Subject: Three rodless air cylinders for our bench machines

We build bench machines that shift and press small parts on assembly lines. A cylinder with a rod takes up too much length, so we need three separate pneumatic rodless cylinders, each with a table that travels along its length. We will take 6000 sets a year.

The large one has 200 mm of stroke, gives 245 N at 5 bar before friction and carries 29 kg. The small ones have 100 and 140 mm, give 100 N and carry 15 kg. On the 140 mm one our fitter must be able to shorten the travel at either end. Loads sit upright and central on the table. Full load moves at 300 mm/s on the large one and 200 on the small ones. With light grippers (3 kg and 0.8 kg) we run at 1000 mm/s. Every stop, shortened ones too, should manage without outside dampers.

Air is filtered, 1 to 8 bar, with a 12 bar proof test. Our machines see dust and fine swarf, at 5 to 60 °C.

Our plates are already drilled. The base takes M5 screws on 406 x 42 mm, and M3 on 253 x 30 and 293 x 30. Loads bolt on with four M5 on 60 x 30 (large) and four M4 on 40 x 20 (small). Both hoses leave one end on the same side, with R1/8 fittings (14 mm hexagon) or M5 fittings (10 mm). Our 4 mm round position switches need 3 mT. There is room for 60 x 60 mm in section, and 48 wide x 42 high for the small ones. The set should stay under 3.2 kg, as the machines are carried by hand.

We aim at 240 euros a set. As a cylinder maker you can spread dies and moulds over this volume, but for two sizes, not three. Assembly is by hand at a bench.

## Design

**Force, then length**

At 5 bar, 245 N needs 490 mm² of piston, and a 25 mm bore has 491. For 100 N, a 16 mm bore has 201 mm² and gives 100.5 N. At 8 bar they push with 393 and 161 N.

Taking 0.2 for friction, the 29 kg load drags with 57 N. The remaining 188 N accelerates it at 6.5 m/s², so 300 mm/s is reached in about 7 mm. The small table drags with 29 N and has 71 N left for 15 kg. Seal friction comes off that and has to be measured.

I weigh two ways of getting the force out of the tube. Magnets can pull an outer sleeve through a closed round tube, which never leaks. But a round tube doesn't stop the sleeve turning, so a 29 kg table would need its own rails, and a hard stop can break the coupling. The other way is a slot, with a solid neck from piston to table. It needs a seal that opens and closes as the table passes, but the tube itself becomes the rail. I take the slot.

The base plates settle the length. With the M5 holes 7 mm inside the end faces, the large cylinder is 420 mm long. Two 30 mm head covers leave a 360 mm tube. It holds two 9 mm spigots, 200.8 mm of travel and a piston group 141.2 mm long.

**A tube that is cut open**

Pressure tries to spread a slotted tube, and the floor opposite the slot takes the bending. In the large tube that floor is 6.7 mm thick. At 12 bar the moment is 1.2 x 25 x 15.85 = 476 N mm per mm of length, which gives about 68 MPa with the direct pull. 6063-T6 yields at 170 MPa or more, so the tube has over twice what it needs.

Extrusion suits the price. One die gives the bore's blank, switch grooves, air passages and table tracks; machining that section from bar would waste most of it. The slot is extruded shut and slit afterwards, then the bore is reamed and the tube anodised.

The tops of the tube slope 8° toward the slot. Two acetal strips under the table run there, so the table centres itself as it runs. Under 29 kg they see 284 / (2 x 5.5 x 89) = 0.29 MPa. Each is 97 mm long in a 98 mm table. Warming from 20 to 60 °C uses about 0.35 mm of that gap.

**The belt dives, the band climbs**

Each end of the piston group carries a cup seal, so the space between them is at room pressure. That is where the belt can leave the slot. A urethane belt closes the slot from inside (sizes here are the large cylinder's). It dips 8.2 mm between the pistons, passes through the hollow yoke and is lifted back by a ramp in the acetal wear ring. Outside, a 0.15 mm spring-steel band keeps swarf out. It rises 8.6 mm over a roller in the table, on a 50 mm radius that stresses it to 193 000 x 0.15 / 100 = 290 MPa. Magnet strips in the tube hold it down. Rubber end scrapers wipe it, and polyamide side scrapers close the gap under the table. Those float, because at 1 bar the small piston has only 20 N and can spare little for wipers.

Yoke, neck and table are one 6063 extrusion, so no screws sit between piston and table. Each hollow piston, turned from 6061, plugs into the yoke's barrel and pushes on a shoulder of about 49 mm²: 393 / 49 = 8 MPa. A spring pin only retains it. The neck is 3.6 mm wide in a 4.4 mm slot. Acetal belt separators at its ends are 4.0 mm wide, so plastic meets the slot wall first.

**Both hoses at one end**

A hose run to the far cover would be cheapest, but the email rules it out. A lengthwise passage in the tube carries the air there instead. The near cover has both working ports in one side face, 17 mm apart on the large size and 12 on the small, so 14 and 10 mm hexagons turn side by side. At 1000 mm/s the air in the narrowest drillings of its main path, in the far covers, runs at 491 / 10.75 = 45.7 m/s on the large size (3.7 mm) and 201 / 3.8 = 53 m/s on the small (2.2 mm). The pressure lost there has still to be worked out; if it is too much, these drillings must grow. Spare end and bottom ports are plugged.

The covers are A380 die castings with cored pockets. Milled blocks would need no die, but 36 000 covers a year at this price call for castings. Three screws hold each one. At 12 bar the bore pushes the large cover off with 589 N, and the lowest screw takes 43 % of it, 255 N.

**Stopping**

A boss on each cover enters a seal in the piston, and the trapped air leaves through an adjustable needle. The large cushion works over about 16 mm, the small over 12. I estimate 2 J and 0.55 J. With the tables' own mass the brief asks for 1.65 J at worst on the large (3 kg at 1000 mm/s) and 0.45 J on the small.

For shortened travel, long bolts through the head covers would trim only a little and would have to pass the seals. I put a bridge astride the tube instead. Two wedge clamps grip under the tube's flange, so it can stand anywhere along it. Its M4 bolt meets a steel stud in the table's end cover, backed by a steel key. Four M3 screws at 1.2 N m pull about 2 kN each, which gives roughly 1.9 kN of grip at a friction of 0.2. But this stop is steel on steel: outside the air cushion I allow it only 0.07 J.

**Shared tools, bought parts**

Apart from the adjusters and a khaki colour for one pair of end covers, the two small cylinders share every made piece except tube, belt and band, so there are moulds and casting dies for two sizes only. Seals, O-rings, magnets, magnet strips, pins, keys, plugs and screws are bought. A magnet in each wear ring trips the switches. The head covers close the groove ends, so switches enter through a 24 mm window halfway along. There are no cables in the cylinder.

**At the bench**

Covers, pistons and end covers are built up first. The yoke gets roller, strips, scrapers, separators and pistons. Belt and band are threaded through, then the top cover and end covers shut everything in, so the carriage can be carried in one hand. It slides into the tube, followed by the adjusters if fitted, the head covers, and the belt clamps with their set screws at 0.1 N m. Changing a belt means undoing all this as far as the carriage, which is the price of the slot.

**Against the email**

- Stroke: met on the first two, 200.8 and 100.8 mm between stops. The third has 140 mm with its adjusters against the covers and the bolts drawn back, and 120 mm as I set them; with shock absorbers in the bridges its 140 mm are still open.
- Thrust: met, 245 and 100.5 N before friction.
- Payload: strip pressure is low; wear to be tested.
- Speed: at 5 bar, before seal friction, full load reaches 300 mm/s in about 7 mm and 200 mm/s in about 4. The 1000 mm/s with light grippers isn't shown until the pressure loss in the drillings is known.
- Stops at full stroke: within the estimated cushion energy; to be tested.
- Shortened stops outside the cushion: missed. 15 kg at 200 mm/s is 0.3 J against 0.07 J. There it must slow to about 95 mm/s. With 0.8 kg I allow 200 mm/s, not 1000. Before the 140 mm cylinder is released, each bridge must get a shock absorber for 0.45 J plus the work of the thrust, in place of the plain bolt that the model still has. Whether it fits under 42 mm and leaves 140 mm of travel has to be worked out, and it adds to the price.
- Moving at 1 bar: missed with full load, as 49 and 20 N of thrust face 57 and 29 N of drag. With the light grippers: to be tested. A question to you: may full load wait for more pressure? Drag alone needs 57 / 49 = 1.2 bar on the large one and 29 / 20 = 1.5 bar on the small, and seal friction comes on top.
- Leakage along the slot: to be tested.
- 12 bar proof: met by the tube on stress, 68 MPa against 170; belt and cast covers to be tested.
- Dust and swarf: band and scrapers cover the slot; to be tested.
- 5 to 60 °C: the strips have room to grow; seals to be tested.
- Base plates, load plates and hoses: met.
- Switches: I estimate about 4 mT at worst against 3; to be tested.
- Section: met, 53 x 54 mm; small ones 37 x 37, and 43 wide over the adjusters with their plain bolts. The height over shock absorbers is still open.
- Mass: about 2.8 kg estimated (1.58 + 0.55 + 0.68); to be weighed.
- Tools for two sizes and hand assembly: met, though each length needs its own cut of tube, belt, band and magnet strip.
- Price: not costed; pieces, tooling and bench time must be added up against the 240 euros before dies are ordered. Extruded sections, die-cast covers and shared small parts serve it.

design.py (build123d, millimetres) builds the pieces and their assembly, and ends with product, the parts list, where each made piece names the folder of its shop programs. Its other words: bodies: what moves as one, the first standing still; joins: how the copies of a body hold; joints: a tree, each at 0 in the pose drawn; stops: copies that meet at the end of a range; order: each copy with the way it comes from, and how far; show: about six seconds of the product at work; stands: false if it is held, hung or bolted down; mounted: what a wall, door or bench holds; bends: pressed aside as the other moves; carries: the load of its use; yearly: how many are made in a year; spec: the ratings, loads, sizes and flows of such a product; drives: what moves each axis; tools: tool points with their payload. Part 1 of 2:

FILE: design.py
"""Three slotted-tube rodless air cylinders side by side: bore 25 x 200, bore 16 x 100, and bore 16 x 140 with stroke adjusters.

In each cylinder x runs across, y along the tube and z up from the mounting face.
"""

from collections import namedtuple
from math import cos, pi, prod, radians, sin, sqrt, tan
from types import SimpleNamespace

from build123d import *


Thread = namedtuple("Thread", "d pitch drill")
M3, M4, M5, M6 = Thread(3, 0.5, 2.5), Thread(4, 0.7, 3.3), Thread(5, 0.8, 4.2), Thread(6, 1, 5)
M2_5, M4_FINE = Thread(2.5, 0.45, 2.05), Thread(4, 0.5, 3.5)
RP_8, RP_16 = Thread(9.73, 0.907, 8.6), Thread(7.72, 0.907, 6.6)

# Each size is given for (bore 25, bore 16).
SIZES = dict(
    bore=(25, 16),
    axis_z=(20, 14),
    dead_length=(220, 160),  # overall length less the stroke
    # Tube
    tube_w=(46, 32),
    tube_h=(38.5, 26),
    tube_floor=(0.8, 0.5),  # the tube clears the mounting face
    sole=((5, 14, 1.2), (3.5, 9.7, 0.8)),  # relief in the underside: from x, to x, depth
    foot_groove=((4, 3), (2.8, 2.2)),  # for side supports: lower edge, depth
    switch_groove=((21.5, 4.2, 3), (14.6, 4.2, 3)),  # for 4 mm round switches: height, diameter, mouth
    lead_groove=((15, 4.2, 3), (10, 2.4, 1.8)),
    shoulder=((26, 29.5), (18.2, 19.2)),  # height at the side and at the waist
    flange_w=(40, 28),
    flange_edge=(2.5, 1.5),
    undercut=(3, 2),  # 45 degree face for the adjuster's clamps
    land=(1.6, 1.5),
    recess_w=(15.4, 9.4),
    seat_z=(36.3, 24.4),  # the dust band lies here
    magnet_strip=((3, 1.2), (1.8, 1)),
    slot_w=(4.4, 3.4),
    slot_step=((3.2, 0.4, 1.5), (2.45, 0.2, 0.8)),  # half width, foot and roof above the bore
    slot_lead=((0.2, 0.5), (0.15, 0.3)),  # leads the belt's legs into the slot: width, height
    passage=((14.5, 10, 4.5), (9.5, 6.8, 3)),  # x, z, diameter
    tie_thread=(M4, M3),
    tie_length=(35, 25),
    tie_top=((13, 32), (9, 21.3)),
    tie_bottom_z=(4.3, 3.2),
    # Seal belt and dust band but for the band's width
    belt_w=(9.2, 6.6),
    belt_web=((1.6, 2), (1, 1.3)),  # thickness at the legs and at its crown
    belt_h=(2.8, 1.6),
    belt_leg=(0.8, 0.6),
    leg_tip=((0.3, 0.5), (0.3, 0.35)),  # taper: width, height
    belt_wave=((-8.2, 20, 25, 57), (-5.4, 20, 16, 42.5)),  # rise, angle, radius, reach
    band_w=(14.6, 8.6),
    band_wave=((8.6, 12, 50), (6, 12, 40)),  # rise, angle, radius
    band_tuck=(11, 9),  # length inside each head cover
    # Head cover
    cover_l=(30, 20),
    cover_w=(53, 37),
    cover_h=(39, 27),
    crown_h=(40.5, 28),
    crown_w=(26, 16),
    mount_x=(21, 15),
    mount_in=(7, 3.5),
    mount_d=(5.6, 3.5),
    mount_sink=((9, 5.5), (6, 3.5)),
    foot_thread=((M6, 9.5, 5), (M5, 10, 16.5)),  # mounting from below: thread, depth, y
    set_screw=((M3, 4), (M2_5, 3)),  # thread, length
    band_screw=((5.5, 5), (2.5, 5)),  # x, y
    belt_screws=((17, 25), (15,)),
    spigot_l=(9, 7),
    tunnel_drop=(1.2, 0.9),  # floor of the belt's tunnel under the top of the bore
    port=((RP_8, 7.5), (M5, 5)),  # thread, depth
    bottom_port=((RP_16, 7.5), (M5, 5)),
    port_y=(14, 10.3),
    port_z=((26, 9), (18, 6)),  # this end's chamber, the far chamber: fittings with 14 and 10 mm hexagons turn side by side
    gallery_z=(20, 15.5),
    end_port_x=(12, 8.5),
    bottom_port_x=(9, 6.5),
    duct_d=(4, 2.5),
    passage_ring=((5, 1.2), (3, 1)),
    pockets=(  # face, cover, two centres (x toward the ports, z or y), width, depth
        [("end", "both", (-12, 9), (-12, 22.5), 7.5, 10.5), ("end", "near", (11.5, 20), (12, 22.6), 7.5, 12), ("end", "far", (12, 9), (12, 22.5), 7.5, 12),
         ("end", "near", (-3, 11.2), (3, 11.2), 3.6, 18), ("end", "far", (-3, 11.2), (0.5, 11.2), 3.6, 18), ("end", "near", (10.5, 18), (14.3, 18), 4.4, 20),
         ("base", "both", (-20.5, 13.5), (-20.5, 14.5), 7, 31), ("base", "both", (-12, 5.2), (-8.6, 5.2), 6, 24),
         ("base", "near", (7, 4.6), (7, 7), 5.8, 15), ("base", "far", (7, 4.5), (7.5, 13), 5.8, 15), ("base", "far", (8, 11), (8, 13), 4.6, 19.5), ("base", "far", (21.2, 13), (21.2, 15), 6, 19),
         ("seat", "both", (12.3, 31.2), (14, 32.2), 6, 12), ("seat", "both", (-12.3, 31.2), (-14, 32.2), 6, 12), ("seat", "both", (17, 26.2), (18, 26.2), 4, 7),
         ("seat", "both", (17.8, 36.3), (18.3, 36.3), 2.4, 11), ("seat", "both", (-17.8, 36.3), (-18.3, 36.3), 2.4, 11), ("seat", "both", (-19, 17.5), (-18.5, 25), 6, 8),
         ("spigot", "both", (5.4, 25.2), (4.6, 25.9), 3.6, 15), ("spigot", "both", (-0.5, 12.5), (0.5, 12.5), 3.6, 15)],
        [("end", "both", (-8, 6), (-8, 14), 5.5, 5.5), ("end", "near", (7.2, 14.6), (8.2, 14.6), 4.4, 6.5), ("end", "far", (8, 6), (8, 14), 5.5, 6.4),
         ("base", "both", (-13.8, 4.5), (-13.8, 9.5), 5, 20), ("base", "both", (-7.5, 3.8), (-5.4, 3.8), 4.2, 16), ("base", "both", (5, 3.6), (5, 6), 3.6, 10),
         ("base", "far", (14.4, 4), (14.4, 9.5), 4.2, 9.5), ("end", "both", (-1.5, 9.5), (1.5, 9.5), 3.4, 10)]),
    # Air cushion
    boss_d=(8, 6),
    boss_bore=(4.2, 2.4),
    boss_l=(21, 17),
    boss_root=(9, 7.5),
    boss_ring=((5.8, 0.9), (3.8, 0.9)),
    bleed=((8, 2, 5), (5, 1.2, 2.8)),  # x, diameter, and the spot face that lets air past the piston's land
    needle_y=(4.5, 4),
    needle_body=((2.2, 7), (2, 5.6)),  # depths under the cover's side face
    needle_thread_end=(14, 11),
    needle_cone=((18.2, 23), (12, 16.5)),
    needle_seat=((20.5, 2), (14.6, 1.5)),  # depth, diameter
    # Table and yoke
    table_l=(110, 80),
    table_w=(42, 30),
    table_h=(54, 37),
    table_gap=(1, 0.8),
    load_holes=((30, 60, M5, 9), (20, 40, M4, 6)),
    bracket_hole=((46.7, M5, 9, 10, 2), (32.5, M4, 5, 6.5, 1)),  # floating bracket: height, thread, depth, counterbore
    top_cover_w=(19, 13),
    top_cover_h=(3.8, 3),
    channel_floor=(43.5, 29.2),
    neck_w=(3.6, 2.7),
    barrel=((23.5, 14, 60), (15, 8.5, 42)),  # outside, bore, length
    bearing=((10.5, 16, 40.6), (6.6, 10.4, 27.9)),  # from x, to x, top
    wiper_x=(19.1, 13.1),
    roller=((6, 7), (4, 4)),
    roller_pin=((3, 12), (1.5, 6)),
    separator_l=(11, 8),
    peg=((36.5, 2, 4), (24.3, 1.5, 3)),  # height, diameter, length
    # Piston
    head_l=(9, 7),
    stem_d=(18, 11.3),
    plug_l=(14, 10),
    cross_pin=((3, 22, 1.2), (2, 14, 1)),  # diameter, length, drop under the axis
    piston_seal=((19, 3.2), (12, 2.5)),  # bore, width
    cushion_seal=((12, 3), (9, 2.3)),  # outside, width
    wear_land=(7, 5.5),
    wear_lug=((3, 2), (3, 1.5)),  # keys the wear ring to the barrel: width, length
    magnet=((7, 6, 1.5), (5, 4, 1)),  # length, width, thickness
    # Table end cover
    end_screw=((15.5, 46.7, M4, 12), (11, 32.2, M3, 10)),
    end_sink=((9.3, 3), (6.2, 2)),
    spacer_d=(6, 4.6),
    centre_hole=(6, 4.3),
    key=((5, 20, 3), (4, 14, 4)),  # height, length, thickness
    scraper_ears=((18.4, 39.4, 42.4), (12, 26.8, 28.6)),  # width, underside, top
)
B25, B16 = (SimpleNamespace(**{name: pair[k] for name, pair in SIZES.items()}) for k in (0, 1))

OVERTRAVEL = 0.4  # at each end: the stroke's tolerance is +1.8/0
TOP_SLOPE = 8  # the tube's top faces fall toward the slot
BAND_T = 0.15
LEG_GRIP, SCRAPER_BITE = 0.15, 0.3  # by which the belt's legs and the end scraper's lip are drawn into what they press
SHEET_T, SHEET_R, SHEET_FLARE = 0.4, 0.4, 10  # top cover
END_COVER_T, SCRAPER_T = 6, 3
DRAFT, POCKET_DRAFT, DRILL_POINT = 0.6, 2, 140
SEAL_LEAD = 30  # degrees to the axis, at each mouth that a seal or bead passes
TUBE_LEAD, NEEDLE_LEAD, SOCKET_LEAD = 0.6, 0.35, 0.3  # by which these mouths open on each side
SWITCH_WINDOW = (24, 4.4, 20)  # the switches go in here and slide to their places: length, width, diameter of its run-outs
RAMP_ANGLE, RAMP_GAP = 9, 0.5  # the channel's floor stays under the band, whether that is taut or slack
BELT_GAP, HEEL_GAP, ROOF_GAP = 0.7, 0.9, 1.3  # over the belt: the separator's slope, its heel, the barrel's roof
COVER_CORNER = 0.8
GASKET_CORD, GASKET_DEPTH, GASKET_W, GASKET_Y = 1.5, 1.2, 2.1, -4.5  # tube gasket and its groove
SQUEEZE = 0.8  # depth of an O-ring's seat over its cord
PLAY = 0.1  # on each side of a moulded piece
GROOVE_PLAY = 0.15  # on each side of a side scraper
WIPER = (0.8, 1.8, 0.4, 1.4)  # side scraper: width of blade and head, foot and top of the head over the table's lower edge
WIPER_DROP, WIPER_LIFT, WIPER_END = 0.1, 0.4, 45  # how far it floats down and up in its groove, and the lead-in at its ends
BEARING_LEAD = 4  # the bearing strips run onto the tube on a slope of this length
GATE_ROOM = 0.5  # left for the stub of a moulding's gate, at the end of a wear ring's lug and of a bearing strip
PRESS = 0.09  # interference of a moulded face, on the diameter
TUNNEL_ROOF = 0.35  # over the band's seat
CLAMP_LIP = 0.8  # the belt clamp stands out of the end face
CLAMP_T, CHEEK_PLAY, CHEEK_BACK = 1, 0.15, 2  # the belt clamp's plate, and how far its cheeks stand off the belt's legs and off its lip
NEEDLE_BORE, NEEDLE_RING, NEEDLE_STUB, NEEDLE_SLOT = 4.8, (3, 1.05), 3, (1, 1.2)
RETAINER = (6, 3.3, 0.3, 1.2)  # outside, bore, thickness, depth of its seat
BEAD_AT, BEAD_CREST, BEAD_L, BEAD_STRAIN = 1.5, 1.6, 1.5, 0.04  # the boss's bead and its groove in the socket
STUD_FLANGE = (5.4, 0.8)  # centre stopper of bore 16
HEAD_PLAY = 0.8  # on the diameter: the wear rings carry, and may wear 0.2 before a piston's head meets the bore
FACE_RECESS, LIP, FLANGE = 0.5, 1, 1.5  # piston face: how far its land stands out, and the walls before cushion seal and piston seal
CAP_HEADS = {3: (5.5, 3, 2.5), 4: (7, 4, 3)}  # ISO 4762: diameter, height, key
BUTTON_HEADS = {3: (5.7, 1.65, 2), 4: (7.6, 2.2, 2.5)}  # ISO 7380
SET_SCREW_KEYS = {2.5: 1.3, 3: 1.5, 4: 2, 5: 2.5, RP_16.d: 4, RP_8.d: 5}  # ISO 4026, and the pipe plugs

# Stroke adjuster, bore 16
BRIDGE_W, BRIDGE_L, BRIDGE_TOP, BRIDGE_FOOT, SKIRT = 43, 14.6, 36.5, 20, 1.3
BRIDGE_SCREWS, BRIDGE_SINK, BRIDGE_SCREW_L = (34.4, 7), (6.3, 3.5), 14
WEDGE_FOOT, WEDGE_TOP = 19.5, 24.4
STOP_BOLT_L, STOP_REACH, NUT_AF, NUT_T = 20, 6, 7, 2.2

for s in (B25, B16):
    s.radius = s.bore / 2
    s.bore_top = s.axis_z + s.radius
    s.lip_z = s.axis_z + sqrt(s.radius**2 - (s.belt_w / 2) ** 2)
    s.land_x = s.flange_w / 2 - s.land
    s.spigot_d = s.bore - 0.1
    s.piston_face = s.dead_length / 2 - s.cover_l - s.spigot_l - OVERTRAVEL
    s.head_back = s.piston_face - s.head_l
    s.yoke_l = s.table_l - 2 * END_COVER_T
    s.neck_end = s.barrel[2] / 2
    s.pin_y = s.neck_end - s.plug_l / 2
    s.roller_z = s.seat_z + s.band_wave[0] - s.roller[0] / 2
    s.ties = [(-s.tie_top[0], s.tie_top[1]), s.tie_top, (0, s.tie_bottom_z)]
    s.tie_sink = (CAP_HEADS[s.tie_thread.d][0] + 0.5, CAP_HEADS[s.tie_thread.d][1] + 0.4)
    s.duct_z = s.port_z[0] - (s.port[0].drill - s.duct_d) / 2 + 0.1
    s.magnet_y = s.head_back - s.magnet[0] / 2 - PLAY
    s.waist_r = s.radius - 0.55

Actuator = namedtuple("Actuator", "size stroke x y table adjusters")
LEFT = Actuator(B25, 200, 0, 0, -100, ())
MIDDLE = Actuator(B16, 100, 41.6, 3, 49, ())
RIGHT = Actuator(B16, 140, 82, 0, 68.5, (122.7, -104))

Drilling = namedtuple("Drilling", "at way d depth kind thread", defaults=("drill", None))
UP, DOWN, OUT, IN = (0, 0, 1), (0, 0, -1), (0, 1, 0), (0, -1, 0)
LOW = (Align.CENTER, Align.CENTER, Align.MIN)
HIGH = (Align.CENTER, Align.CENTER, Align.MAX)


def slope(degrees):
    return tan(radians(degrees))


def both_sides(half):
    return [*half, *((-x, z) for x, z in reversed(half) if x)]


def across(y=0):
    """The cross-section plane at y: its sketches read (x, z)."""
    return Plane.XZ.offset(-y)


def tube_length(c):
    return c.stroke + c.size.dead_length - 2 * c.size.cover_l


def top_z(s, x):
    """Height of the tube's top face."""
    return s.tube_h - (s.land_x - min(max(x, s.recess_w / 2), s.land_x)) * slope(TOP_SLOPE)


def wave_corners(wave):
    """Where the belt's slope meets its level run (knee) and its middle run (crest), from the table's centre."""
    rise, angle, radius, reach = wave
    knee = reach - radius * slope(angle / 2)
    return knee, knee - abs(rise) / slope(angle)


def wave_z(wave, y):
    """How far the belt's straight slope lies off its level run."""
    knee, crest = wave_corners(wave)
    return wave[0] * (knee - y) / (knee - crest)


def band_corners(s):
    """Where the band's slopes meet its level runs (knee, from the table's centre), and each other (apex, over its seat)."""
    rise, angle, radius = s.band_wave
    apex = rise + radius * (1 / cos(radians(angle)) - 1)
    return apex / slope(angle), apex


def band_z(s, y):
    """Height of the band's straight slope."""
    return s.seat_z + (band_corners(s)[0] - y) * slope(s.band_wave[1])


def wave_path(corners, radius, z, centre, length):
    """A strip at height z; corners: (y from the table's centre, rise) of one half of its wave, from outside in."""
    with BuildLine(Plane.YZ) as path:
        FilletPolyline((-length / 2, z), *((centre - y, z + rise) for y, rise in both_sides(corners)), (length / 2, z), radius=radius)
    return path.wire()


def tapped(at, way, thread, depth, drilled=None, kind="drill"):
    return [Drilling(at, way, thread.drill, drilled or depth + 2 * thread.pitch, kind), Drilling(at, way, thread.d, depth, "tap", thread)]


def lead_in(at, way, d, opening):
    return Drilling(at, way, d + 2 * opening, (opening + 0.05) / slope(SEAL_LEAD), "lead")


def bore_out(drillings):
    """Takes holes out of the piece that is being built; a "sink" is a 90 degree countersink, and a "lead" the slimmer one for a seal."""
    for hole in drillings:
        with Locations(Plane(origin=hole.at, z_dir=hole.way)):
            if hole.kind in ("sink", "lead"):
                Cone(hole.d / 2, hole.d / 2 - hole.depth * slope(45 if hole.kind == "sink" else SEAL_LEAD), hole.depth, align=LOW, mode=Mode.SUBTRACT)
            else:
                point = hole.d / 2 / slope(DRILL_POINT / 2) if hole.kind == "drill" else 0
                add(Solid.revolve(Face(Wire.make_polygon([(0, 0, 0), (hole.d / 2, 0, 0), (hole.d / 2, 0, hole.depth), (0, 0, hole.depth + point)])), 360, Axis.Z), mode=Mode.SUBTRACT)


def outline(points, plane=Plane.XY, radius=0):
    with BuildSketch(plane) as sketch:
        with BuildLine():
            FilletPolyline(*points, radius=radius, close=True) if radius else Polyline(*points, close=True)
        make_face()
    return sketch.sketch


# ---- Tube, belt and band


def slot_mouth(s):
    """The lead-in between the step's roof and the slot's wall."""
    (width, height), roof = s.slot_lead, s.bore_top + s.slot_step[2]
    return [(s.slot_w / 2 + width, roof), (s.slot_w / 2, roof + height)]


def groove_x(s, groove):
    return s.tube_w / 2 - groove[1] / 2 - 0.6


def tube_section(s, boring=0):
    side, flange, waist = s.tube_w / 2, s.flange_w / 2, s.flange_w / 2 - s.undercut
    sole_from, sole_to, relief = s.sole
    foot, notch = s.foot_groove
    edge_z, floor = s.tube_h - s.flange_edge, s.tube_floor
    half = [(sole_from, floor), (sole_from + relief, floor + relief), (sole_to - relief, floor + relief), (sole_to, floor), (side, floor), (side, foot),
            (side - notch, foot + notch), (side, foot + 2 * notch), (side, s.shoulder[0]), (waist, s.shoulder[1]), (waist, edge_z - s.undercut),
            (flange, edge_z), (flange, s.tube_h), (s.land_x, s.tube_h), (s.recess_w / 2 - 1, top_z(s, 0) - slope(TOP_SLOPE))]
    step_x, step_foot, step_roof = s.slot_step
    strip_w, strip_t = s.magnet_strip
    slot = [(0, s.axis_z), (s.belt_w / 2, s.lip_z), (step_x, s.bore_top + step_foot), (step_x, s.bore_top + step_roof), *slot_mouth(s),
            (s.slot_w / 2, s.seat_z), (s.recess_w / 2 - strip_w, s.seat_z), (s.recess_w / 2 - strip_w, s.seat_z - strip_t), (s.recess_w / 2, s.seat_z - strip_t), (s.recess_w / 2, s.tube_h)]
    with BuildSketch() as section:
        add(outline(both_sides(half), radius=0.5))
        add(outline(both_sides(slot)), mode=Mode.SUBTRACT)
        with Locations((0, s.axis_z)):
            Circle(s.radius - boring, mode=Mode.SUBTRACT)
        for way in (1, -1):
            with Locations((way * s.passage[0], s.passage[1])):
                Circle(s.passage[2] / 2, mode=Mode.SUBTRACT)
            for groove in (s.switch_groove, s.lead_groove):
                z, d, mouth = groove
                with Locations((way * groove_x(s, groove), z)):
                    Circle(d / 2, mode=Mode.SUBTRACT)
                with Locations((way * side, z)):
                    Rectangle(d + 1.2, mouth, mode=Mode.SUBTRACT)
    return section.sketch


def tube_holes(c):
    s, holes = c.size, []
    grip = s.tie_length - s.cover_l + s.tie_sink[1]
    for end in (1, -1):
        y, way = end * tube_length(c) / 2, (0, -end, 0)
        for x, z in s.ties:
            holes += tapped((x, y, z), way, s.tie_thread, grip + 1.5)
        holes.append(lead_in((0, y, s.axis_z), way, s.bore, TUBE_LEAD))
    return holes


def window_place(s):
    """x of the run-outs' centres, and the height of the switch window's floor."""
    _, width, run_out = SWITCH_WINDOW
    return groove_x(s, s.switch_groove) + run_out / 2, s.switch_groove[0] - width / 2


def make_tube(c):
    """The bore is reamed to H8 after the slot is cut."""
    (length, width, run_out), (x, floor) = SWITCH_WINDOW, window_place(c.size)
    with BuildPart() as tube:
        extrude(across() * tube_section(c.size), tube_length(c) / 2, both=True)
        with BuildSketch(Plane.XY.offset(floor)), Locations((-x, 0), (x, 0)):
            SlotCenterToCenter(length, run_out, rotation=90)
        extrude(amount=width, mode=Mode.SUBTRACT)
        bore_out(tube_holes(c))
    return tube.part


def belt_section(s):
    """Urethane of 95 Shore A. Lips on the slot's chamfers, ribs on its steps, a crowned web across it, and tapered legs that grip its walls when there is no air;
    the underside continues the bore."""
    step_x, step_foot, step_roof = s.slot_step
    (root, crown), (tip_w, tip_h) = s.belt_web, s.leg_tip
    wall, top = s.slot_w / 2, s.bore_top
    half = [(s.belt_w / 2, s.lip_z), (step_x, top + step_foot), (step_x - 0.1, top + step_roof), *slot_mouth(s), (wall + LEG_GRIP, top + s.belt_h - tip_h),
            (wall + LEG_GRIP - tip_w, top + s.belt_h), (wall - s.belt_leg, top + s.belt_h), (wall - s.belt_leg - 0.1, top + root)]
    left = [(-x, z) for x, z in half]
    with BuildSketch() as section:
        with BuildLine():
            Polyline(*half)
            ThreePointArc(half[-1], (0, top + crown), left[-1])
            Polyline(*left)
            ThreePointArc(left[0], (0, top), half[0])
        make_face()
    return section.sketch


def belt_span(c):
    return c.stroke + c.size.dead_length - 2


def make_seal_belt(c):
    """As it lies with the table where it stands: the piston group leads it down through the yoke."""
    s = c.size
    (rise, _, radius, _), (knee, crest) = s.belt_wave, wave_corners(s.belt_wave)
    with BuildPart() as belt:
        sweep(across(-belt_span(c) / 2) * belt_section(s), wave_path([(knee, 0), (crest, rise)], radius, s.bore_top, c.table, belt_span(c)))
    return belt.part


def band_span(c):
    return tube_length(c) + 2 * c.size.band_tuck


def make_dust_band(c):
    """As it lies with the table where it stands: one arch from end scraper to end scraper, with the roller under its top."""
    s = c.size
    middle, (knee, apex) = s.seat_z + BAND_T / 2, band_corners(s)
    with BuildPart() as band:
        with BuildSketch(across(-band_span(c) / 2)), Locations((0, middle)):
            Rectangle(s.band_w, BAND_T)
        sweep(path=wave_path([(knee, 0), (0, apex)], s.band_wave[2], middle, c.table, band_span(c)))
    return band.part


def make_magnet_strip(c):
    width, thickness = c.size.magnet_strip
    with BuildPart() as strip:
        Box(width, tube_length(c) - 1, thickness, align=HIGH)
    return strip.part


# ---- Head covers: the tube's end at y = 0, the end face at +y


def cover_outline(s):
    return both_sides([(s.cover_w / 2, 0), (s.cover_w / 2, s.cover_h), (s.crown_w / 2 + s.crown_h - s.cover_h, s.cover_h), (s.crown_w / 2, s.crown_h)])


def tunnel_section(s, y):
    """Takes the belt, its clamp and the band; its floor continues the spigot, and it widens toward the end face."""
    flare = y * slope(DRAFT)
    floor, roof = s.bore_top - s.tunnel_drop - flare, s.seat_z + TUNNEL_ROOF + flare
    with BuildSketch(across(y)) as section:
        with Locations((0, (floor + roof) / 2)):
            Rectangle(s.recess_w + 2 * flare, roof - floor)
        with Locations((0, s.axis_z)):
            Circle(s.spigot_d / 2 - flare, mode=Mode.SUBTRACT)
    return section.sketch


def tunnel(s, start=0):
    return Solid.make_loft([tunnel_section(s, y).face().outer_wire() for y in (start, s.cover_l)], ruled=True)


def cover_pockets(s, near, stock=0):
    """(way in, pocket) for each pocket that keeps the die casting's walls thin."""
    front, pockets = 1 if near else -1, []
    for face, hand, (x0, v0), (x1, v1), width, depth in s.pockets:
        if hand in ("both", "near" if near else "far"):
            plane, way = {"end": (across(s.cover_l), IN), "seat": (across(-stock), OUT), "spigot": (across(-stock - s.spigot_l), OUT), "base": (Plane.XY, UP)}[face]
            with BuildPart() as pocket:
                with BuildSketch(plane):
                    SlotCenterPoint((front * (x0 + x1) / 2, (v0 + v1) / 2), (front * x1, v1), width)
                extrude(amount=depth + stock * (way == OUT), dir=way, taper=POCKET_DRAFT)
                chamfer(pocket.faces().sort_by(Axis((0, 0, 0), way))[-1].edges(), width / 10)
            pockets.append((way, pocket.part))
    return pockets


def spigot_profile(s):
    """(radius, y) from the spigot's face to the tube's seat."""
    r, groove = s.spigot_d / 2, s.radius - GASKET_DEPTH
    y0, y1 = GASKET_Y - GASKET_W / 2, GASKET_Y + GASKET_W / 2
    return [(r - 0.6, -s.spigot_l), (r, -s.spigot_l + 1), (r, y0), (groove, y0), (groove, y1), (r, y1), (r, 0)]


def cover_ports(s, near):
    """(place, way in, thread, depth, plugged). The near cover has the ports of both chambers, and both covers have theirs on the cylinder's left."""
    front = 1 if near else -1
    side, inward = front * s.cover_w / 2, (-front, 0, 0)
    ports = [((side, s.port_y, s.port_z[0]), inward, *s.port, not near),
             ((0, s.cover_l, s.gallery_z), IN, *s.port, True),
             ((-front * s.bottom_port_x, s.port_y, 0), UP, *s.bottom_port, True)]
    if near:
        ports += [((side, s.port_y, s.port_z[1]), inward, *s.port, False),
                  ((front * s.end_port_x, s.cover_l, s.port_z[1]), IN, *s.port, True),
                  ((front * s.end_port_x, s.port_y, 0), UP, *s.bottom_port, True)]
    return ports


def set_screw_spots(s):
    x, y = s.band_screw
    return [(-x, y), (x, y), *((0, y) for y in s.belt_screws)]


def boss_socket(s):
    face = (0, -s.spigot_l, s.axis_z)
    return [Drilling(face, OUT, s.boss_bore, s.spigot_l + s.needle_y + 1), Drilling(face, OUT, s.boss_d, s.boss_root, "flat"), lead_in(face, OUT, s.boss_d, SOCKET_LEAD)]


def bead_groove(s):
    """Diameter, from y, to y."""
    return s.boss_d + 0.5, BEAD_AT - s.spigot_l, BEAD_AT + BEAD_L - s.spigot_l


def cover_holes(s, near):
    front = 1 if near else -1
    side, inward, holes = front * s.cover_w / 2, (-front, 0, 0), []
    # Mounting from above and from below; the bolts of bore 16 pass through the threads' core
    thread, depth, foot_y = s.foot_thread
    for x in (-s.mount_x, s.mount_x):
        top = (x, s.cover_l - s.mount_in, s.cover_h)
        holes += [Drilling(top, DOWN, *s.mount_sink, "flat"), Drilling(top, DOWN, s.mount_d, s.cover_h + 0.6), *tapped((x, foot_y, 0), UP, thread, depth, depth + 3)]
    # Cover screws and set screws
    for x, z in s.ties:
        holes += [Drilling((x, s.cover_l, z), IN, *s.tie_sink, "flat"), Drilling((x, s.cover_l, z), IN, s.tie_thread.d + 0.4, s.cover_l + 0.6)]
    for x, y in set_screw_spots(s):
        holes += tapped((x, y, s.crown_h), DOWN, s.set_screw[0], s.crown_h - s.seat_z + 0.4, s.crown_h - s.seat_z + 1.3)
    # Ports; the middle one in the end face runs on as this chamber's gallery
    for at, way, thread, depth, _ in cover_ports(s, near):
        gallery = s.cover_l - 2 if at[0] == 0 else None
        holes += tapped(at, way, thread, depth, gallery or depth + 1.5, "flat")
    # Ducts
    x, z, _ = s.passage
    ring_bore, cord = s.passage_ring
    holes += [Drilling((side, s.port_y, s.duct_z), inward, s.duct_d, s.cover_w / 2 + s.bottom_port_x),
              Drilling((-front * s.bottom_port_x, s.port_y, 0), UP, s.duct_d, s.duct_z),
              Drilling((front * x, 0, z), OUT, ring_bore + 2 * cord, SQUEEZE * cord, "flat"),
              Drilling((front * x, 0, z), OUT, s.duct_d, s.port_y)]
    if near:
        holes += [Drilling((side, s.port_y, z), inward, s.duct_d, s.cover_w / 2 - s.end_port_x),
                  Drilling((front * s.end_port_x, s.cover_l, z), IN, s.duct_d, s.cover_l - s.port_y),
                  Drilling((front * s.end_port_x, s.port_y, 0), UP, s.duct_d - 0.3, z)]
    else:
        holes += [Drilling((front * x, s.port_y, 0), UP, s.duct_d - 0.3, s.duct_z), Drilling((front * x, s.port_y, 0), UP, s.duct_d - 0.05, s.duct_d + 1, "ream")]
    # Needle valve and the bleed hole from the cushion chamber
    at, (seat, seat_d) = (side, s.needle_y, s.axis_z), s.needle_seat
    bleed = (front * s.bleed[0], -s.spigot_l, s.axis_z)
    holes += [Drilling(at, inward, RETAINER[0], RETAINER[3], "flat"), Drilling(at, inward, NEEDLE_BORE, s.needle_body[1] + 1.4, "flat"),
              lead_in((side - front * RETAINER[3], s.needle_y, s.axis_z), inward, NEEDLE_BORE, NEEDLE_LEAD),
              *tapped(at, inward, M4_FINE, s.needle_thread_end + 1.5, seat, "flat"), Drilling(at, inward, seat_d, s.cover_w / 2 - s.boss_bore / 4),
              Drilling(bleed, OUT, s.bleed[2], FACE_RECESS, "flat"), Drilling(bleed, OUT, s.bleed[1], s.spigot_l + s.needle_y)]
    return holes


def make_head_cover(s, near):
    with BuildPart() as cover:
        extrude(outline(cover_outline(s), across()), s.cover_l, dir=OUT)
        fillet(cover.edges().filter_by(Axis.Z).group_by(Axis.Y)[-1], COVER_CORNER)
        revolve(outline([(0, -s.spigot_l), *spigot_profile(s), (0, 0)], Plane.XY.offset(s.axis_z)), Axis((0, 0, s.axis_z), OUT))
        add([tunnel(s), *(pocket for _, pocket in cover_pockets(s, near))], mode=Mode.SUBTRACT)
        with Locations((0, s.cover_l, 0)):  # the lowest screw's recess opens to the base
            Box(s.tie_sink[0], 2 * s.tie_sink[1], 2 * s.tie_bottom_z, mode=Mode.SUBTRACT)
        bore_out([*boss_socket(s), Drilling((0, bead_groove(s)[1], s.axis_z), OUT, bead_groove(s)[0], BEAD_L, "flat"), *cover_holes(s, near)])
    return cover.part


def make_cushion_boss(s):
    """Along z; its root is pressed into the spigot, whose face is z = 0, until the bead springs into the socket's groove."""
    r, bore, (ring_bore, cord) = s.boss_d / 2, s.boss_bore / 2, s.boss_ring
    root, shoulder, nose = -s.boss_root, -s.boss_root + SQUEEZE * cord, s.boss_l - 3
    waist = (s.boss_l + root) / 2
    flare, seat, bead = (s.boss_l - waist) * slope(DRAFT), r + PRESS / 2, r * (1 + BEAD_STRAIN)
    with BuildPart() as boss:
        revolve(outline([(bore, root), (ring_bore / 2, root), (ring_bore / 2, shoulder), (r - 0.2, shoulder), (seat, shoulder + 0.5),
                         (seat, 0.3 - BEAD_AT - BEAD_L), (bead, -BEAD_CREST), (seat, -BEAD_AT), (seat, 0), (seat - nose * slope(DRAFT), nose),
                         (r - 0.8, s.boss_l), (bore, s.boss_l), (bore - flare, waist)], Plane.XZ), Axis.Z)
    return boss.part


def needle_profile(s):
    """(diameter, depth under the cover's side face) from the slotted stub to the point. About two turns in it shuts, and about two turns out it meets its retaining ring."""
    (body_from, body_to), (cone_from, tip) = s.needle_body, s.needle_cone
    body, middle, stem = NEEDLE_BORE - 0.1, sum(s.needle_body) / 2, s.needle_seat[1] + 0.4
    groove, relief = NEEDLE_BORE - 2 * SQUEEZE * NEEDLE_RING[1], M4_FINE.d - 0.8
    return [(NEEDLE_STUB, 0.3), (NEEDLE_STUB, body_from), (body, body_from), (body, middle - 0.75), (groove, middle - 0.75), (groove, middle + 0.75), (body, middle + 0.75),
            (body, body_to - 0.3), (M4_FINE.d, body_to), (relief, body_to), (relief, body_to + 1), (M4_FINE.d, body_to + 1), (M4_FINE.d, s.needle_thread_end - 0.4),
            (relief, s.needle_thread_end), (stem, s.needle_thread_end), (stem, cone_from), (stem / 2.5, tip)]


def make_cushion_needle(s):
    profile = [(d / 2, depth) for d, depth in needle_profile(s)]
    with BuildPart() as needle:
        revolve(outline([(0, profile[0][1]), *profile, (0, profile[-1][1])], Plane.XZ), Axis.Z)
        with Locations((0, 0, profile[0][1])):
            Box(2 * NEEDLE_STUB, *NEEDLE_SLOT, align=LOW, mode=Mode.SUBTRACT)
    return needle.part


def make_belt_clamp(s):
    """The band lies on its top, z = 0. Its rails stand on the tunnel's floor, its rib bites into the belt and its lip closes the tunnel.
    Where the band's set screws stand inside the rails, cheeks that follow the belt's back carry them."""
    width, length = s.recess_w - 0.3, s.cover_l - 1
    floor, web = s.seat_z - s.bore_top + s.tunnel_drop, s.seat_z - s.bore_top - s.belt_web[1]
    rail = width / 2 - sqrt((s.spigot_d / 2) ** 2 - (s.radius - s.tunnel_drop) ** 2) - 0.05
    with BuildPart() as clamp:
        with Locations((0, s.cover_l - length / 2, 0)):
            Box(width, length, CLAMP_T, align=HIGH)
        with BuildSketch(), Locations((0, s.cover_l - length / 2)), GridLocations(width - rail, 0, 2, 1):
            Rectangle(rail, length)
        extrude(amount=floor, dir=DOWN, taper=DRAFT)
        if s.band_screw[0] < width / 2 - rail:
            leg, foot, step = s.slot_w / 2 + LEG_GRIP + CHEEK_PLAY, width / 2 - rail + PLAY, s.seat_z - s.bore_top - s.slot_step[2]
            cheek = [(leg, 0), (leg, -step), (s.slot_step[0], -step), (foot, -floor), (foot, 0)]
            for way in (1, -1):
                extrude(outline([(way * x, z) for x, z in cheek], across(s.cover_l - CHEEK_BACK)), length - CHEEK_BACK, dir=IN)
        with Locations((0, s.cover_l - length / 2, 0)):
            Box(s.slot_w - 2 * s.belt_leg - 0.4, length, web + 0.25, align=HIGH)
        with BuildSketch(), Locations((0, s.cover_l + CLAMP_LIP / 2)):
            Rectangle(s.recess_w + 1.6, CLAMP_LIP)
        extrude(amount=1)
        with BuildSketch(), Locations((0, s.cover_l + CLAMP_LIP / 2)):
            Rectangle(s.recess_w + 1.6, CLAMP_LIP)
        extrude(amount=floor + 0.4, dir=DOWN, taper=DRAFT)
        with BuildSketch(), Locations((0, s.cover_l)):  # joins rails and lip
            Rectangle(width, 1.2)
        extrude(amount=floor - s.tunnel_drop - 0.1, dir=DOWN, taper=DRAFT)
    return clamp.part


# ---- Moving group: the table's centre at y = 0


def bearing_outline(s, play=0):
    x0, x1, top = s.bearing
    return [(x0 - play, top_z(s, x0) + 0.03), (x1 + play, top_z(s, x1) + 0.03), (x1 + 0.6 + play, top), (x0 - 0.6 - play, top)]


def wiper_outline(s, groove=False):
    """The side scraper floats in its groove: it lies on the tube by its own weight, and takes none of the table's load."""
    (blade, head, foot, top), low = WIPER, s.tube_h + s.table_gap
    play, drop, lift = (GROOVE_PLAY, WIPER_DROP, WIPER_LIFT) if groove else (0, 0, 0)
    neck = low + foot + play - drop
    half = [(blade / 2 + play, s.tube_h + 0.03), (blade / 2 + play, neck), (head / 2 + play, neck + (head - blade) / 2), (head / 2 + play, low + top + lift)]
    return [(s.wiper_x + x, z) for x, z in both_sides(half)]


def belt_way(s):
    """The belt's ribs and legs pass through this keyway in the barrel's bore."""
    dip = s.bore_top + s.belt_wave[0]
    side = s.slot_step[0] + 0.4
    return both_sides([(side, s.axis_z), (side, dip + s.belt_h), (s.slot_w / 2, dip + s.belt_h + ROOF_GAP)])


def table_outline(s, belly):
    """Right half, from the belly round to the top edge."""
    side, low = s.table_w / 2, s.tube_h + s.table_gap
    return [(s.recess_w / 2, belly), (s.land_x, low), (side, low), (side, s.table_h - 0.4), (side - 0.4, s.table_h)]


def yoke_section(s, boring=0):
    belly, ledge, channel = top_z(s, 0) + s.table_gap, s.table_h - s.top_cover_h, s.recess_w / 2
    mouth = s.top_cover_w / 2
    half = [(s.neck_w / 2, s.axis_z), (s.neck_w / 2, belly), *table_outline(s, belly), (mouth, s.table_h), (mouth + s.top_cover_h * slope(SHEET_FLARE), ledge),
            (channel, ledge), (channel, s.channel_floor)]
    with BuildSketch() as section:
        add(outline(both_sides(half)))
        with Locations((0, s.axis_z)):
            Circle(s.barrel[0] / 2)
            Circle(s.barrel[1] / 2 - boring, mode=Mode.SUBTRACT)
        add(outline(belt_way(s)), mode=Mode.SUBTRACT)
        for groove in (bearing_outline(s, PLAY), wiper_outline(s, groove=True)):
            add([outline(groove), outline([(-x, z) for x, z in reversed(groove)])], mode=Mode.SUBTRACT)
    return section.sketch


def ramp_z(s, y):
    """The channel's floor falls away under the band, from the roller to the separator."""
    return band_z(s, s.neck_end) - RAMP_GAP + (s.neck_end - y) * slope(RAMP_ANGLE)


def roller_pockets(s):
    """(across, along, floor, corner radius) of the roller's well and of the pin's bed."""
    (d, width), (pin_d, pin_l) = s.roller, s.roller_pin
    return (width + 0.4, d + pin_d, s.roller_z - d / 2 - 0.3, pin_d / 2 + 0.2), (pin_l + pin_d, pin_d, s.roller_z - pin_d / 2, pin_d / 2)


def yoke_holes(s):
    holes = []
    pitch_x, pitch_y, load_thread, load_depth = s.load_holes
    screw_x, screw_z, end_thread, screw_l = s.end_screw
    bracket_z, bracket_thread, bracket_depth, sink_d, sink_depth = s.bracket_hole
    for a in (1, -1):
        for b in (1, -1):
            at = (a * pitch_x / 2, b * pitch_y / 2, s.table_h)
            holes += [*tapped(at, DOWN, load_thread, load_depth), Drilling(at, DOWN, load_thread.d + 0.5, 0.4, "sink")]
            holes += tapped((b * screw_x, a * s.yoke_l / 2, screw_z), (0, -a, 0), end_thread, screw_l - 2.5)
        at, way, depth = (a * s.table_w / 2, 0, bracket_z), (-a, 0, 0), bracket_depth + sink_depth
        through = (s.table_w - s.recess_w) / 2 + 0.5 if s is B25 else None
        holes += [Drilling(at, way, sink_d, sink_depth, "flat"), *tapped(at, way, bracket_thread, depth, through)]
        holes += [Drilling((0, a * s.neck_end, s.peg[0]), (0, -a, 0), s.peg[1], s.peg[2] + 0.5),
                  Drilling((0, a * s.neck_end, s.axis_z), (0, -a, 0), s.barrel[1] + 0.6, 0.6, "sink"),
                  Drilling((s.barrel[0] / 2, a * s.pin_y, s.axis_z - s.cross_pin[2]), (-1, 0, 0), s.cross_pin[0], s.barrel[0] + 0.5)]
    return holes


def make_yoke(s):
    end, belly = s.yoke_l / 2, top_z(s, 0) + s.table_gap
    with BuildPart() as yoke:
        extrude(across() * yoke_section(s), end, both=True)
        for way in (1, -1):
            # Barrel, neck and channel floor are shorter than the table
            extrude(outline(both_sides([(s.barrel[0], 0), (s.barrel[0], belly - 1), (s.recess_w / 2, belly - 1), (s.recess_w / 2, s.channel_floor + 1)]), across(way * s.neck_end)),
                    end, dir=(0, way, 0), mode=Mode.SUBTRACT)
            ramp = [(way * y, z) for y, z in ((s.neck_end, ramp_z(s, s.neck_end)), (s.neck_end, ramp_z(s, 0)), (0, ramp_z(s, 0)))]
            extrude(outline(ramp, Plane.YZ), s.recess_w / 2, both=True, mode=Mode.SUBTRACT)
            with Locations((0, way * s.neck_end, s.axis_z)):  # notch for the wear ring's lug
                Box(s.wear_lug[0], 2 * s.wear_lug[1], s.barrel[0], align=HIGH, mode=Mode.SUBTRACT)
        well, bed = roller_pockets(s)
        with BuildSketch(Plane.XY.offset(well[2])):
            RectangleRounded(well[0], well[1], well[3])
        extrude(amount=s.roller[0], mode=Mode.SUBTRACT)
        with BuildSketch(Plane.XY.offset(bed[2])):
            SlotOverall(bed[0], bed[1])
        extrude(amount=s.roller[0], mode=Mode.SUBTRACT)
        bore_out(yoke_holes(s))
    return yoke.part


def seal_groove(s):
    """From y, to y."""
    mouth = s.piston_face - FACE_RECESS - FLANGE
    return mouth - s.piston_seal[1] - 0.3, mouth


def cushion_groove(s):
    mouth = s.piston_face - FACE_RECESS - LIP
    return mouth - s.cushion_seal[1] - 0.2, mouth


def piston_outside(s):
    """(diameter, y) from the plug that sits in the yoke to the face. The stem's shoulder drives the yoke, and the solid land between the two seal grooves stops on the spigot."""
    plug, head, tip = s.barrel[1] - 0.05, s.bore - HEAD_PLAY, s.neck_end - s.plug_l
    (y0, y1), root, flange = seal_groove(s), s.piston_seal[0], s.piston_face - FACE_RECESS
    return [(plug - 1.2, tip), (plug, tip + 0.6), (plug, s.neck_end), (s.stem_d, s.neck_end), (s.stem_d, s.head_back), (head - 0.6, s.head_back), (head, s.head_back + 0.3),
            (head, y0), (root, y0), (root, y1), (head, y1), (head, flange - 0.3), (head - 0.6, flange), (root, flange), (root, s.piston_face)]


def piston_inside(s):
    """(diameter, y) from the face to the floor of the cushion hole."""
    hole, recess, (y0, y1) = s.boss_d + 0.7, s.cushion_seal[0], cushion_groove(s)
    floor = s.piston_face - s.boss_l - 1
    return [(recess, s.piston_face), (recess, s.piston_face - FACE_RECESS), (hole, s.piston_face - FACE_RECESS), (hole, y1), (s.cushion_seal[0], y1),
            (s.cushion_seal[0], y0), (hole, y0), (hole, floor)]


def belt_clearance(s):
    """(y, height over the axis) of the flat and the ramp that pass under the belt's lips."""
    knee, crest = wave_corners(s.belt_wave)
    lips = s.lip_z - s.axis_z - 0.5
    return [(0, lips + s.belt_wave[0]), (crest, lips + s.belt_wave[0]), (knee, lips)]


def piston_pin_hole(s):
    return Drilling((s.barrel[1] / 2, s.pin_y, -s.cross_pin[2]), (-1, 0, 0), s.cross_pin[0], s.barrel[1] + 0.5)


def make_piston(s):
    """About the y axis."""
    profile = [(d / 2, y) for d, y in piston_outside(s) + piston_inside(s)]
    cut = belt_clearance(s)
    with BuildPart() as piston:
        revolve(outline([(0, profile[0][1]), *profile, (0, profile[-1][1])]), Axis.Y)
        extrude(outline([*cut, (0, cut[-1][1])], Plane.YZ), s.radius, both=True, mode=Mode.SUBTRACT)
        bore_out([piston_pin_hole(s)])
    return piston.part


def wear_ring_rooms(s):
    """The belt's channel and the drafted part of the bore; then the straight seat under the outer land, with the pocket that grips the magnet's sides."""
    y0, y1, r = s.neck_end + PLAY, s.head_back, s.stem_d / 2 + PLAY / 2
    _, (crest, low), (knee, high) = belt_clearance(s)
    ramp_y = lambda z: crest + (z - low) * (knee - crest) / (high - low)
    toe = s.stem_d / 2 + 1
    length, width, thickness = s.magnet
    seat, grip = y1 - s.wear_land, width - PRESS + 2 * (length + PLAY) * slope(DRAFT)
    wall, flare = s.belt_w / 2 + 0.3, slope(DRAFT)
    with BuildPart() as inner:
        extrude(outline([(y0, 0), (ramp_y(toe), 0), (ramp_y(toe), toe), (ramp_y(s.radius), s.radius), (y0, s.radius)], Plane.YZ), s.belt_w, both=True)
        extrude(outline(both_sides([(wall + (y1 - y0) * flare, y0), (wall, y1)])), s.radius, dir=UP, mode=Mode.INTERSECT)
        revolve(outline([(0, y0), (r + (seat - y0) * flare, y0), (r, seat), (0, seat)]), Axis.Y)
    with BuildPart() as outer:
        revolve(outline([(0, seat), (r, seat), (r, y1), (0, y1)]), Axis.Y)
        with BuildSketch(across(y1)):
            Rectangle(s.stem_d / 2 + thickness + 2 * PLAY, grip, align=(Align.MIN, Align.CENTER))
        extrude(amount=length + 2 * PLAY, dir=IN, taper=DRAFT)
    return [inner.part, outer.part]


def make_wear_ring(s):
    """About the y axis: two lands, and a ramp that lifts the belt back into the slot. The piston's stem and head shut the magnet in its pocket."""
    y0, y1, r = s.neck_end + PLAY, s.head_back, s.radius - PLAY
    with BuildPart() as ring:
        revolve(outline([(0, y0), (r - 0.3, y0), (r, y0 + 0.5), (r, y0 + s.wear_land), (s.waist_r, y0 + s.wear_land + 1), (s.waist_r, y1 - s.wear_land - 1),
                         (r, y1 - s.wear_land), (r, y1 - 0.5), (r - 0.3, y1), (0, y1)]), Axis.Y)
        add(wear_ring_rooms(s), mode=Mode.SUBTRACT)
        with BuildSketch(across(y0)), Locations((0, -(s.stem_d / 2 + 0.4 + r - 0.5) / 2)):
            Rectangle(s.wear_lug[0] - 2 * PLAY, r - 0.5 - s.stem_d / 2 - 0.4)
        extrude(amount=s.wear_lug[1] - GATE_ROOM, dir=IN)
    return ring.part


def make_belt_separator(s):
    """A plough on the neck's end: the band slides over it and the belt under it, and the two keep its peg in the neck."""
    back, nose, (peg_z, peg_d, peg_l) = s.neck_end, s.neck_end + s.separator_l, s.peg
    over = lambda y: band_z(s, y) - 0.15
    legs, (rise, angle, _, _) = s.bore_top + s.belt_h, s.belt_wave
    heel_y, heel_z = wave_corners(s.belt_wave)[1] + (HEEL_GAP - BELT_GAP) / slope(angle), legs + rise + HEEL_GAP
    with BuildPart() as separator:
        with BuildSketch(Plane.YZ) as side:
            add(outline([(back, heel_z), (heel_y, heel_z), (nose, legs + wave_z(s.belt_wave, nose) + BELT_GAP), (nose, over(nose)), (back, over(back))]))
            corners = side.vertices().group_by(Axis.X)
            fillet([*corners[1], *corners[2]], 1.5)
            fillet(side.vertices().group_by(Axis.X)[0], 0.3)
        extrude(amount=s.slot_w / 2 - 0.2, both=True)
        with BuildSketch(across(back)), Locations((0, peg_z)):
            Circle((peg_d + PRESS) / 2)
        extrude(amount=peg_l, dir=IN)
        chamfer(separator.faces().sort_by(Axis.Y)[0].edges(), 0.3)
    return separator.part


def roller_bore(s):
    return s.roller_pin[0] + 0.1


def make_guide_roller(s):
    d, width = s.roller
    with BuildPart() as roller:
        Cylinder(d / 2, width)
        Hole(roller_bore(s) / 2)
    return roller.part


def make_bearing_strip(s):
    length = s.yoke_l - 2 * GATE_ROOM
    with BuildPart() as strip:
        extrude(outline(bearing_outline(s), across()), length / 2, both=True)
        top, low = s.bearing[2], top_z(s, 0)
        extrude(outline(both_sides([(length / 2 - BEARING_LEAD, low), (length / 2, top - 1), (length / 2, top)]), Plane.YZ), s.table_w, both=True, mode=Mode.INTERSECT)
    return strip.part


def make_side_scraper(s):
    end, top = s.yoke_l / 2 - 0.3, s.tube_h + s.table_gap + WIPER[3]
    with BuildPart() as scraper:
        extrude(outline(wiper_outline(s), across()), end, both=True)
        extrude(outline(both_sides([(end - (top - s.tube_h) * slope(WIPER_END), s.tube_h), (end, top)]), Plane.YZ), s.table_w, both=True, mode=Mode.INTERSECT)
    return scraper.part


def top_cover_line(s):
    """Right half of the sheet's middle line, as (x, z): the corner and the leg's foot."""
    lean = radians(SHEET_FLARE)
    top, foot = s.table_h - 0.25 - SHEET_T / 2, s.table_h - s.top_cover_h + SHEET_T / 2 * sin(lean)
    x_at = lambda z: s.top_cover_w / 2 + (s.table_h - z) * tan(lean) - (SHEET_T / 2 + 0.05) / cos(lean)
    return (x_at(top), top), (x_at(foot), foot)


def make_top_cover(s):
    corner, foot = top_cover_line(s)
    with BuildPart() as cover:
        with BuildSketch(across()):
            with BuildLine():
                FilletPolyline(*both_sides([foot, corner]), radius=SHEET_R + SHEET_T / 2)
            trace(line_width=SHEET_T)
        extrude(amount=s.yoke_l / 2 - 0.1, both=True)
    return cover.part


# ---- Table end covers: the yoke's end at y = 0


def scraper_outline(s, play, foot):
    width, under, top = s.scraper_ears
    blade = s.band_w / 2 - 0.2 + play
    return both_sides([(blade, foot), (blade, under - play), (width / 2 + play, under - play), (width / 2 + play, top + play)])


def end_cover_pockets(s):
    """What the core forms in the back: the key's bed and the scraper's pocket, which both grip, and for bore 16 the stopper's seat."""
    (key_h, key_l, key_t), z = s.key, s.end_screw[1]
    with BuildPart() as pockets:
        with BuildSketch(across()), Locations((0, z)):
            SlotOverall(key_l - PRESS, key_h - PRESS)
        extrude(amount=key_t + PLAY, dir=OUT)
        extrude(outline(scraper_outline(s, -PRESS / 2, s.seat_z), across()), SCRAPER_T + PLAY, dir=OUT)
        if s is B16:
            with BuildSketch(across()), Locations((0, z)):
                Circle(STUD_FLANGE[0] / 2 + PLAY + 0.05)
            extrude(amount=key_t + STUD_FLANGE[1] + PLAY, dir=OUT, taper=DRAFT)
        else:
            with BuildSketch(across()), Locations((0, s.table_h - 2.6)):
                SlotOverall(key_l - 2, 1.6)
            extrude(amount=key_t, dir=OUT)
    return pockets.part


def make_end_cover(s):
    x, z, _, _ = s.end_screw
    with BuildPart() as cover:
        extrude(outline(both_sides(table_outline(s, top_z(s, 0) + s.table_gap)), across()), END_COVER_T, dir=OUT, taper=DRAFT)
        add(end_cover_pockets(s), mode=Mode.SUBTRACT)
        bore_out([Drilling((0, END_COVER_T, z), IN, s.centre_hole, END_COVER_T - s.key[2])])
        for side in (x, -x):
            bore_out([Drilling((side, END_COVER_T, z), IN, *s.end_sink), Drilling((side, END_COVER_T, z), IN, s.spacer_d - PRESS, END_COVER_T)])
    return cover.part


def make_end_scraper(s):
    """Its lip wipes the band and holds it down."""
    foot, (_, under, top) = s.seat_z + BAND_T - SCRAPER_BITE, s.scraper_ears
    with BuildPart() as scraper:
        extrude(outline(scraper_outline(s, 0, foot), across()), SCRAPER_T, dir=OUT)
        extrude(outline([(0, foot), (SCRAPER_T - 0.8, foot), (0, under - 0.3)], Plane.YZ), s.band_w, both=True, mode=Mode.SUBTRACT)
    return scraper.part


SPACER_LEAD = 0.3


def spacer_size(s):
    """Outside, bore, length."""
    return s.spacer_d, s.end_screw[2].d + 0.2, END_COVER_T - s.end_sink[1]

def make_spacer(s):
    outside, bore, length = spacer_size(s)
    with BuildPart() as spacer:
        Cylinder(outside / 2, length, align=LOW)
        chamfer(spacer.edges().sort_by(Axis.Z)[-1], SPACER_LEAD)
        Hole(bore / 2)
    return spacer.part


CUP_FLOOR = 0.7


def cup_size(s):
    """Outside, recess, bore, length."""
    return s.end_sink[0] - 2 * PLAY, BUTTON_HEADS[s.end_screw[2].d][0] + 0.2, s.end_screw[2].d + 0.2, s.end_sink[1]


def make_stopper_cup(s):
    """Bore 25: a steel cup round each screw head."""
    outside, recess, bore, length = cup_size(s)
    with BuildPart() as cup:
        Cylinder(outside / 2, length, align=LOW)
        with Locations((0, 0, length)):
            CounterBoreHole(bore / 2, recess / 2, length - CUP_FLOOR)
    return cup.part


def stud_size(s):
    """Diameter, length."""
    return s.centre_hole - 2 * PLAY, END_COVER_T - s.key[2]


def make_stopper_stud(s):
    """Bore 16: a steel stud between the stop bolt and the key."""
    d, length = stud_size(s)
    with BuildPart() as stud:
        Cylinder(d / 2, length, align=LOW)
        chamfer(stud.edges().sort_by(Axis.Z)[-1], 0.3)
        Cylinder(STUD_FLANGE[0] / 2, STUD_FLANGE[1], align=LOW)
    return stud.part


# ---- Stroke adjuster: its middle at y = 0, the stop bolt toward -y

POCKET_X = BRIDGE_W / 2 - SKIRT
WEDGE_ROOF = WEDGE_TOP + 0.6  # the screws draw the clamp toward this face of the bridge
HEEL = 2.5  # the 45 degree face in the skirt, on which the clamp's heel rides
BAND_RELIEF = (12, 0.6)


def bridge_outline(s):
    flange, (relief_x, relief) = s.flange_w / 2 + 0.2, BAND_RELIEF
    return both_sides([(relief_x, s.tube_h + relief), (relief_x, s.tube_h), (flange, s.tube_h), (flange, WEDGE_ROOF), (POCKET_X - HEEL, WEDGE_ROOF), (POCKET_X, WEDGE_ROOF - HEEL),
                       (POCKET_X, BRIDGE_FOOT), (BRIDGE_W / 2, BRIDGE_FOOT), (BRIDGE_W / 2, BRIDGE_TOP)])


def bridge_screw_spots():
    return [(a * BRIDGE_SCREWS[0] / 2, b * BRIDGE_SCREWS[1] / 2) for a in (1, -1) for b in (1, -1)]


def bridge_holes(s):
    holes = tapped((0, -BRIDGE_L / 2, s.end_screw[1]), OUT, M4, BRIDGE_L + 1.5, BRIDGE_L + 2.6)
    for x, y in bridge_screw_spots():
        holes += [Drilling((x, y, BRIDGE_TOP), DOWN, *BRIDGE_SINK, "flat"), Drilling((x, y, BRIDGE_TOP), DOWN, M3.d + 0.4, BRIDGE_TOP - WEDGE_ROOF + HEEL)]
    return holes


def make_adjuster_bridge(s):
    with BuildPart() as bridge:
        extrude(outline(bridge_outline(s), across()), BRIDGE_L / 2, both=True)
        chamfer(bridge.faces().sort_by(Axis.Z)[-1].edges(), 0.3)
        bore_out(bridge_holes(s))
    return bridge.part


def wedge_outline(s):
    """One 45 degree face bears under the tube's flange, the other on the bridge's skirt."""
    edge_z, toe, heel = s.tube_h - s.flange_edge, s.flange_w / 2 - s.undercut + 0.4, POCKET_X - 0.2
    return [(toe, WEDGE_FOOT), (heel, WEDGE_FOOT), (heel, WEDGE_ROOF - HEEL + 0.2), (POCKET_X - HEEL + WEDGE_ROOF - WEDGE_TOP, WEDGE_TOP),
            (s.flange_w / 2 - edge_z + WEDGE_TOP, WEDGE_TOP), (toe, edge_z - s.undercut + 0.4)]


def wedge_holes():
    depth = WEDGE_TOP - WEDGE_FOOT
    return [hole for x, y in bridge_screw_spots() if x > 0 for hole in tapped((x, y, WEDGE_FOOT), UP, M3, depth + 1.1)]


def make_adjuster_clamp(s):
    with BuildPart() as clamp:
        extrude(outline(wedge_outline(s), across()), BRIDGE_L / 2, both=True)
        bore_out(wedge_holes())
    return clamp.part


# ---- Bought parts


def hex_socket(top, key, depth):
    with BuildSketch(Plane.XY.offset(top)) as socket:
        RegularPolygon(key / 2, 6, major_radius=False)
    extrude(socket.sketch, -depth, mode=Mode.SUBTRACT)


def make_cap_screw(d, length):
    head, height, key = CAP_HEADS[d]
    with BuildPart() as screw:
        Cylinder(head / 2, height, align=LOW)
        Cylinder(d / 2, length, align=HIGH)
        chamfer([screw.edges().sort_by(Axis.Z)[k] for k in (0, -1)], 0.1 * d)
        hex_socket(height, key, 0.55 * height)
    return screw.part


def make_button_screw(d, length):
    head, height, key = BUTTON_HEADS[d]
    with BuildPart() as screw:
        with BuildSketch(Plane.XZ):
            with BuildLine():
                Polyline((0.65 * key, height), (0, height), (0, -length), (0.4 * d, -length), (d / 2, 0.1 * d - length), (d / 2, 0), (head / 2, 0), (head / 2, 0.15 * height))
                RadiusArc((0.65 * key, height), (head / 2, 0.15 * height), 0.6 * head)
            make_face()
        revolve(axis=Axis.Z)
        hex_socket(height, key, 0.6 * height)
    return screw.part


def make_set_screw(d, length):
    """Also the port plugs."""
    with BuildPart() as screw:
        Cylinder(d / 2, length, align=HIGH)
        chamfer(screw.edges().sort_by(Axis.Z)[0], min(0.12 * d, 0.6))
        hex_socket(0, SET_SCREW_KEYS[d], min(0.5 * length, d))
    return screw.part


def make_nut():
    with BuildPart() as nut:
        with BuildSketch():
            RegularPolygon(NUT_AF / 2, 6, major_radius=False)
        extrude(amount=NUT_T)
        revolve(outline([(M4.d / 2, 0), (NUT_AF / 2, 0), (NUT_AF / 2 + 0.6, 0.4), (NUT_AF / 2 + 0.6, NUT_T - 0.4), (NUT_AF / 2, NUT_T), (M4.d / 2, NUT_T)], Plane.XZ), Axis.Z, mode=Mode.INTERSECT)
    return nut.part


def make_o_ring(bore, cord):
    with BuildPart() as ring:
        Torus((bore + cord) / 2, cord / 2)
    return ring.part


def make_sleeve(outside, bore, length):
    """Pins and retaining rings."""
    with BuildPart() as sleeve:
        Cylinder(outside / 2, length, align=LOW)
        chamfer(sleeve.edges().filter_by(GeomType.CIRCLE), min(0.1 * outside, 0.15 * length, 0.3))
        if bore:
            Hole(bore / 2)
    return sleeve.part


def make_magnet(s):
    """Its poles are its two ends, so that its field runs along the switch groove."""
    with BuildPart() as magnet:
        Box(*s.magnet, align=LOW)
        chamfer(magnet.edges(), s.magnet[2] / 10)
    return magnet.part


def make_ball(d):
    with BuildPart() as ball:
        Sphere(d / 2)
    return ball.part


def make_cup_seal(bore, outside, width):
    """Open toward +z; both lips are drawn 0.2 into what they seal on."""
    r0, r1 = bore / 2, outside / 2
    lip = (r1 - r0) / 3
    with BuildPart() as seal:
        revolve(outline([(r0 + 0.1, 0), (r1 - 0.2, 0), (r1 + 0.2, 0.85 * width), (r1 - lip + 0.2, width), ((r0 + r1) / 2, 0.45 * width), (r0 + lip - 0.2, width), (r0 - 0.2, 0.85 * width)], Plane.XZ), Axis.Z)
    return seal.part


def make_key(s):
    with BuildPart() as key:
        with BuildSketch(across()):
            SlotOverall(s.key[1], s.key[0])
        extrude(amount=s.key[2], dir=OUT)
    return key.part


# ---- Where each copy stands

HALF_TURN = [Location(), Rot(0, 0, 180)]


def facing(at, way):
    """A piece's +z along way."""
    return Plane(origin=at, x_dir=(0, 1, 0) if way[0] else (1, 0, 0), z_dir=way).location


def plug_length(port):
    return port[1] - 1
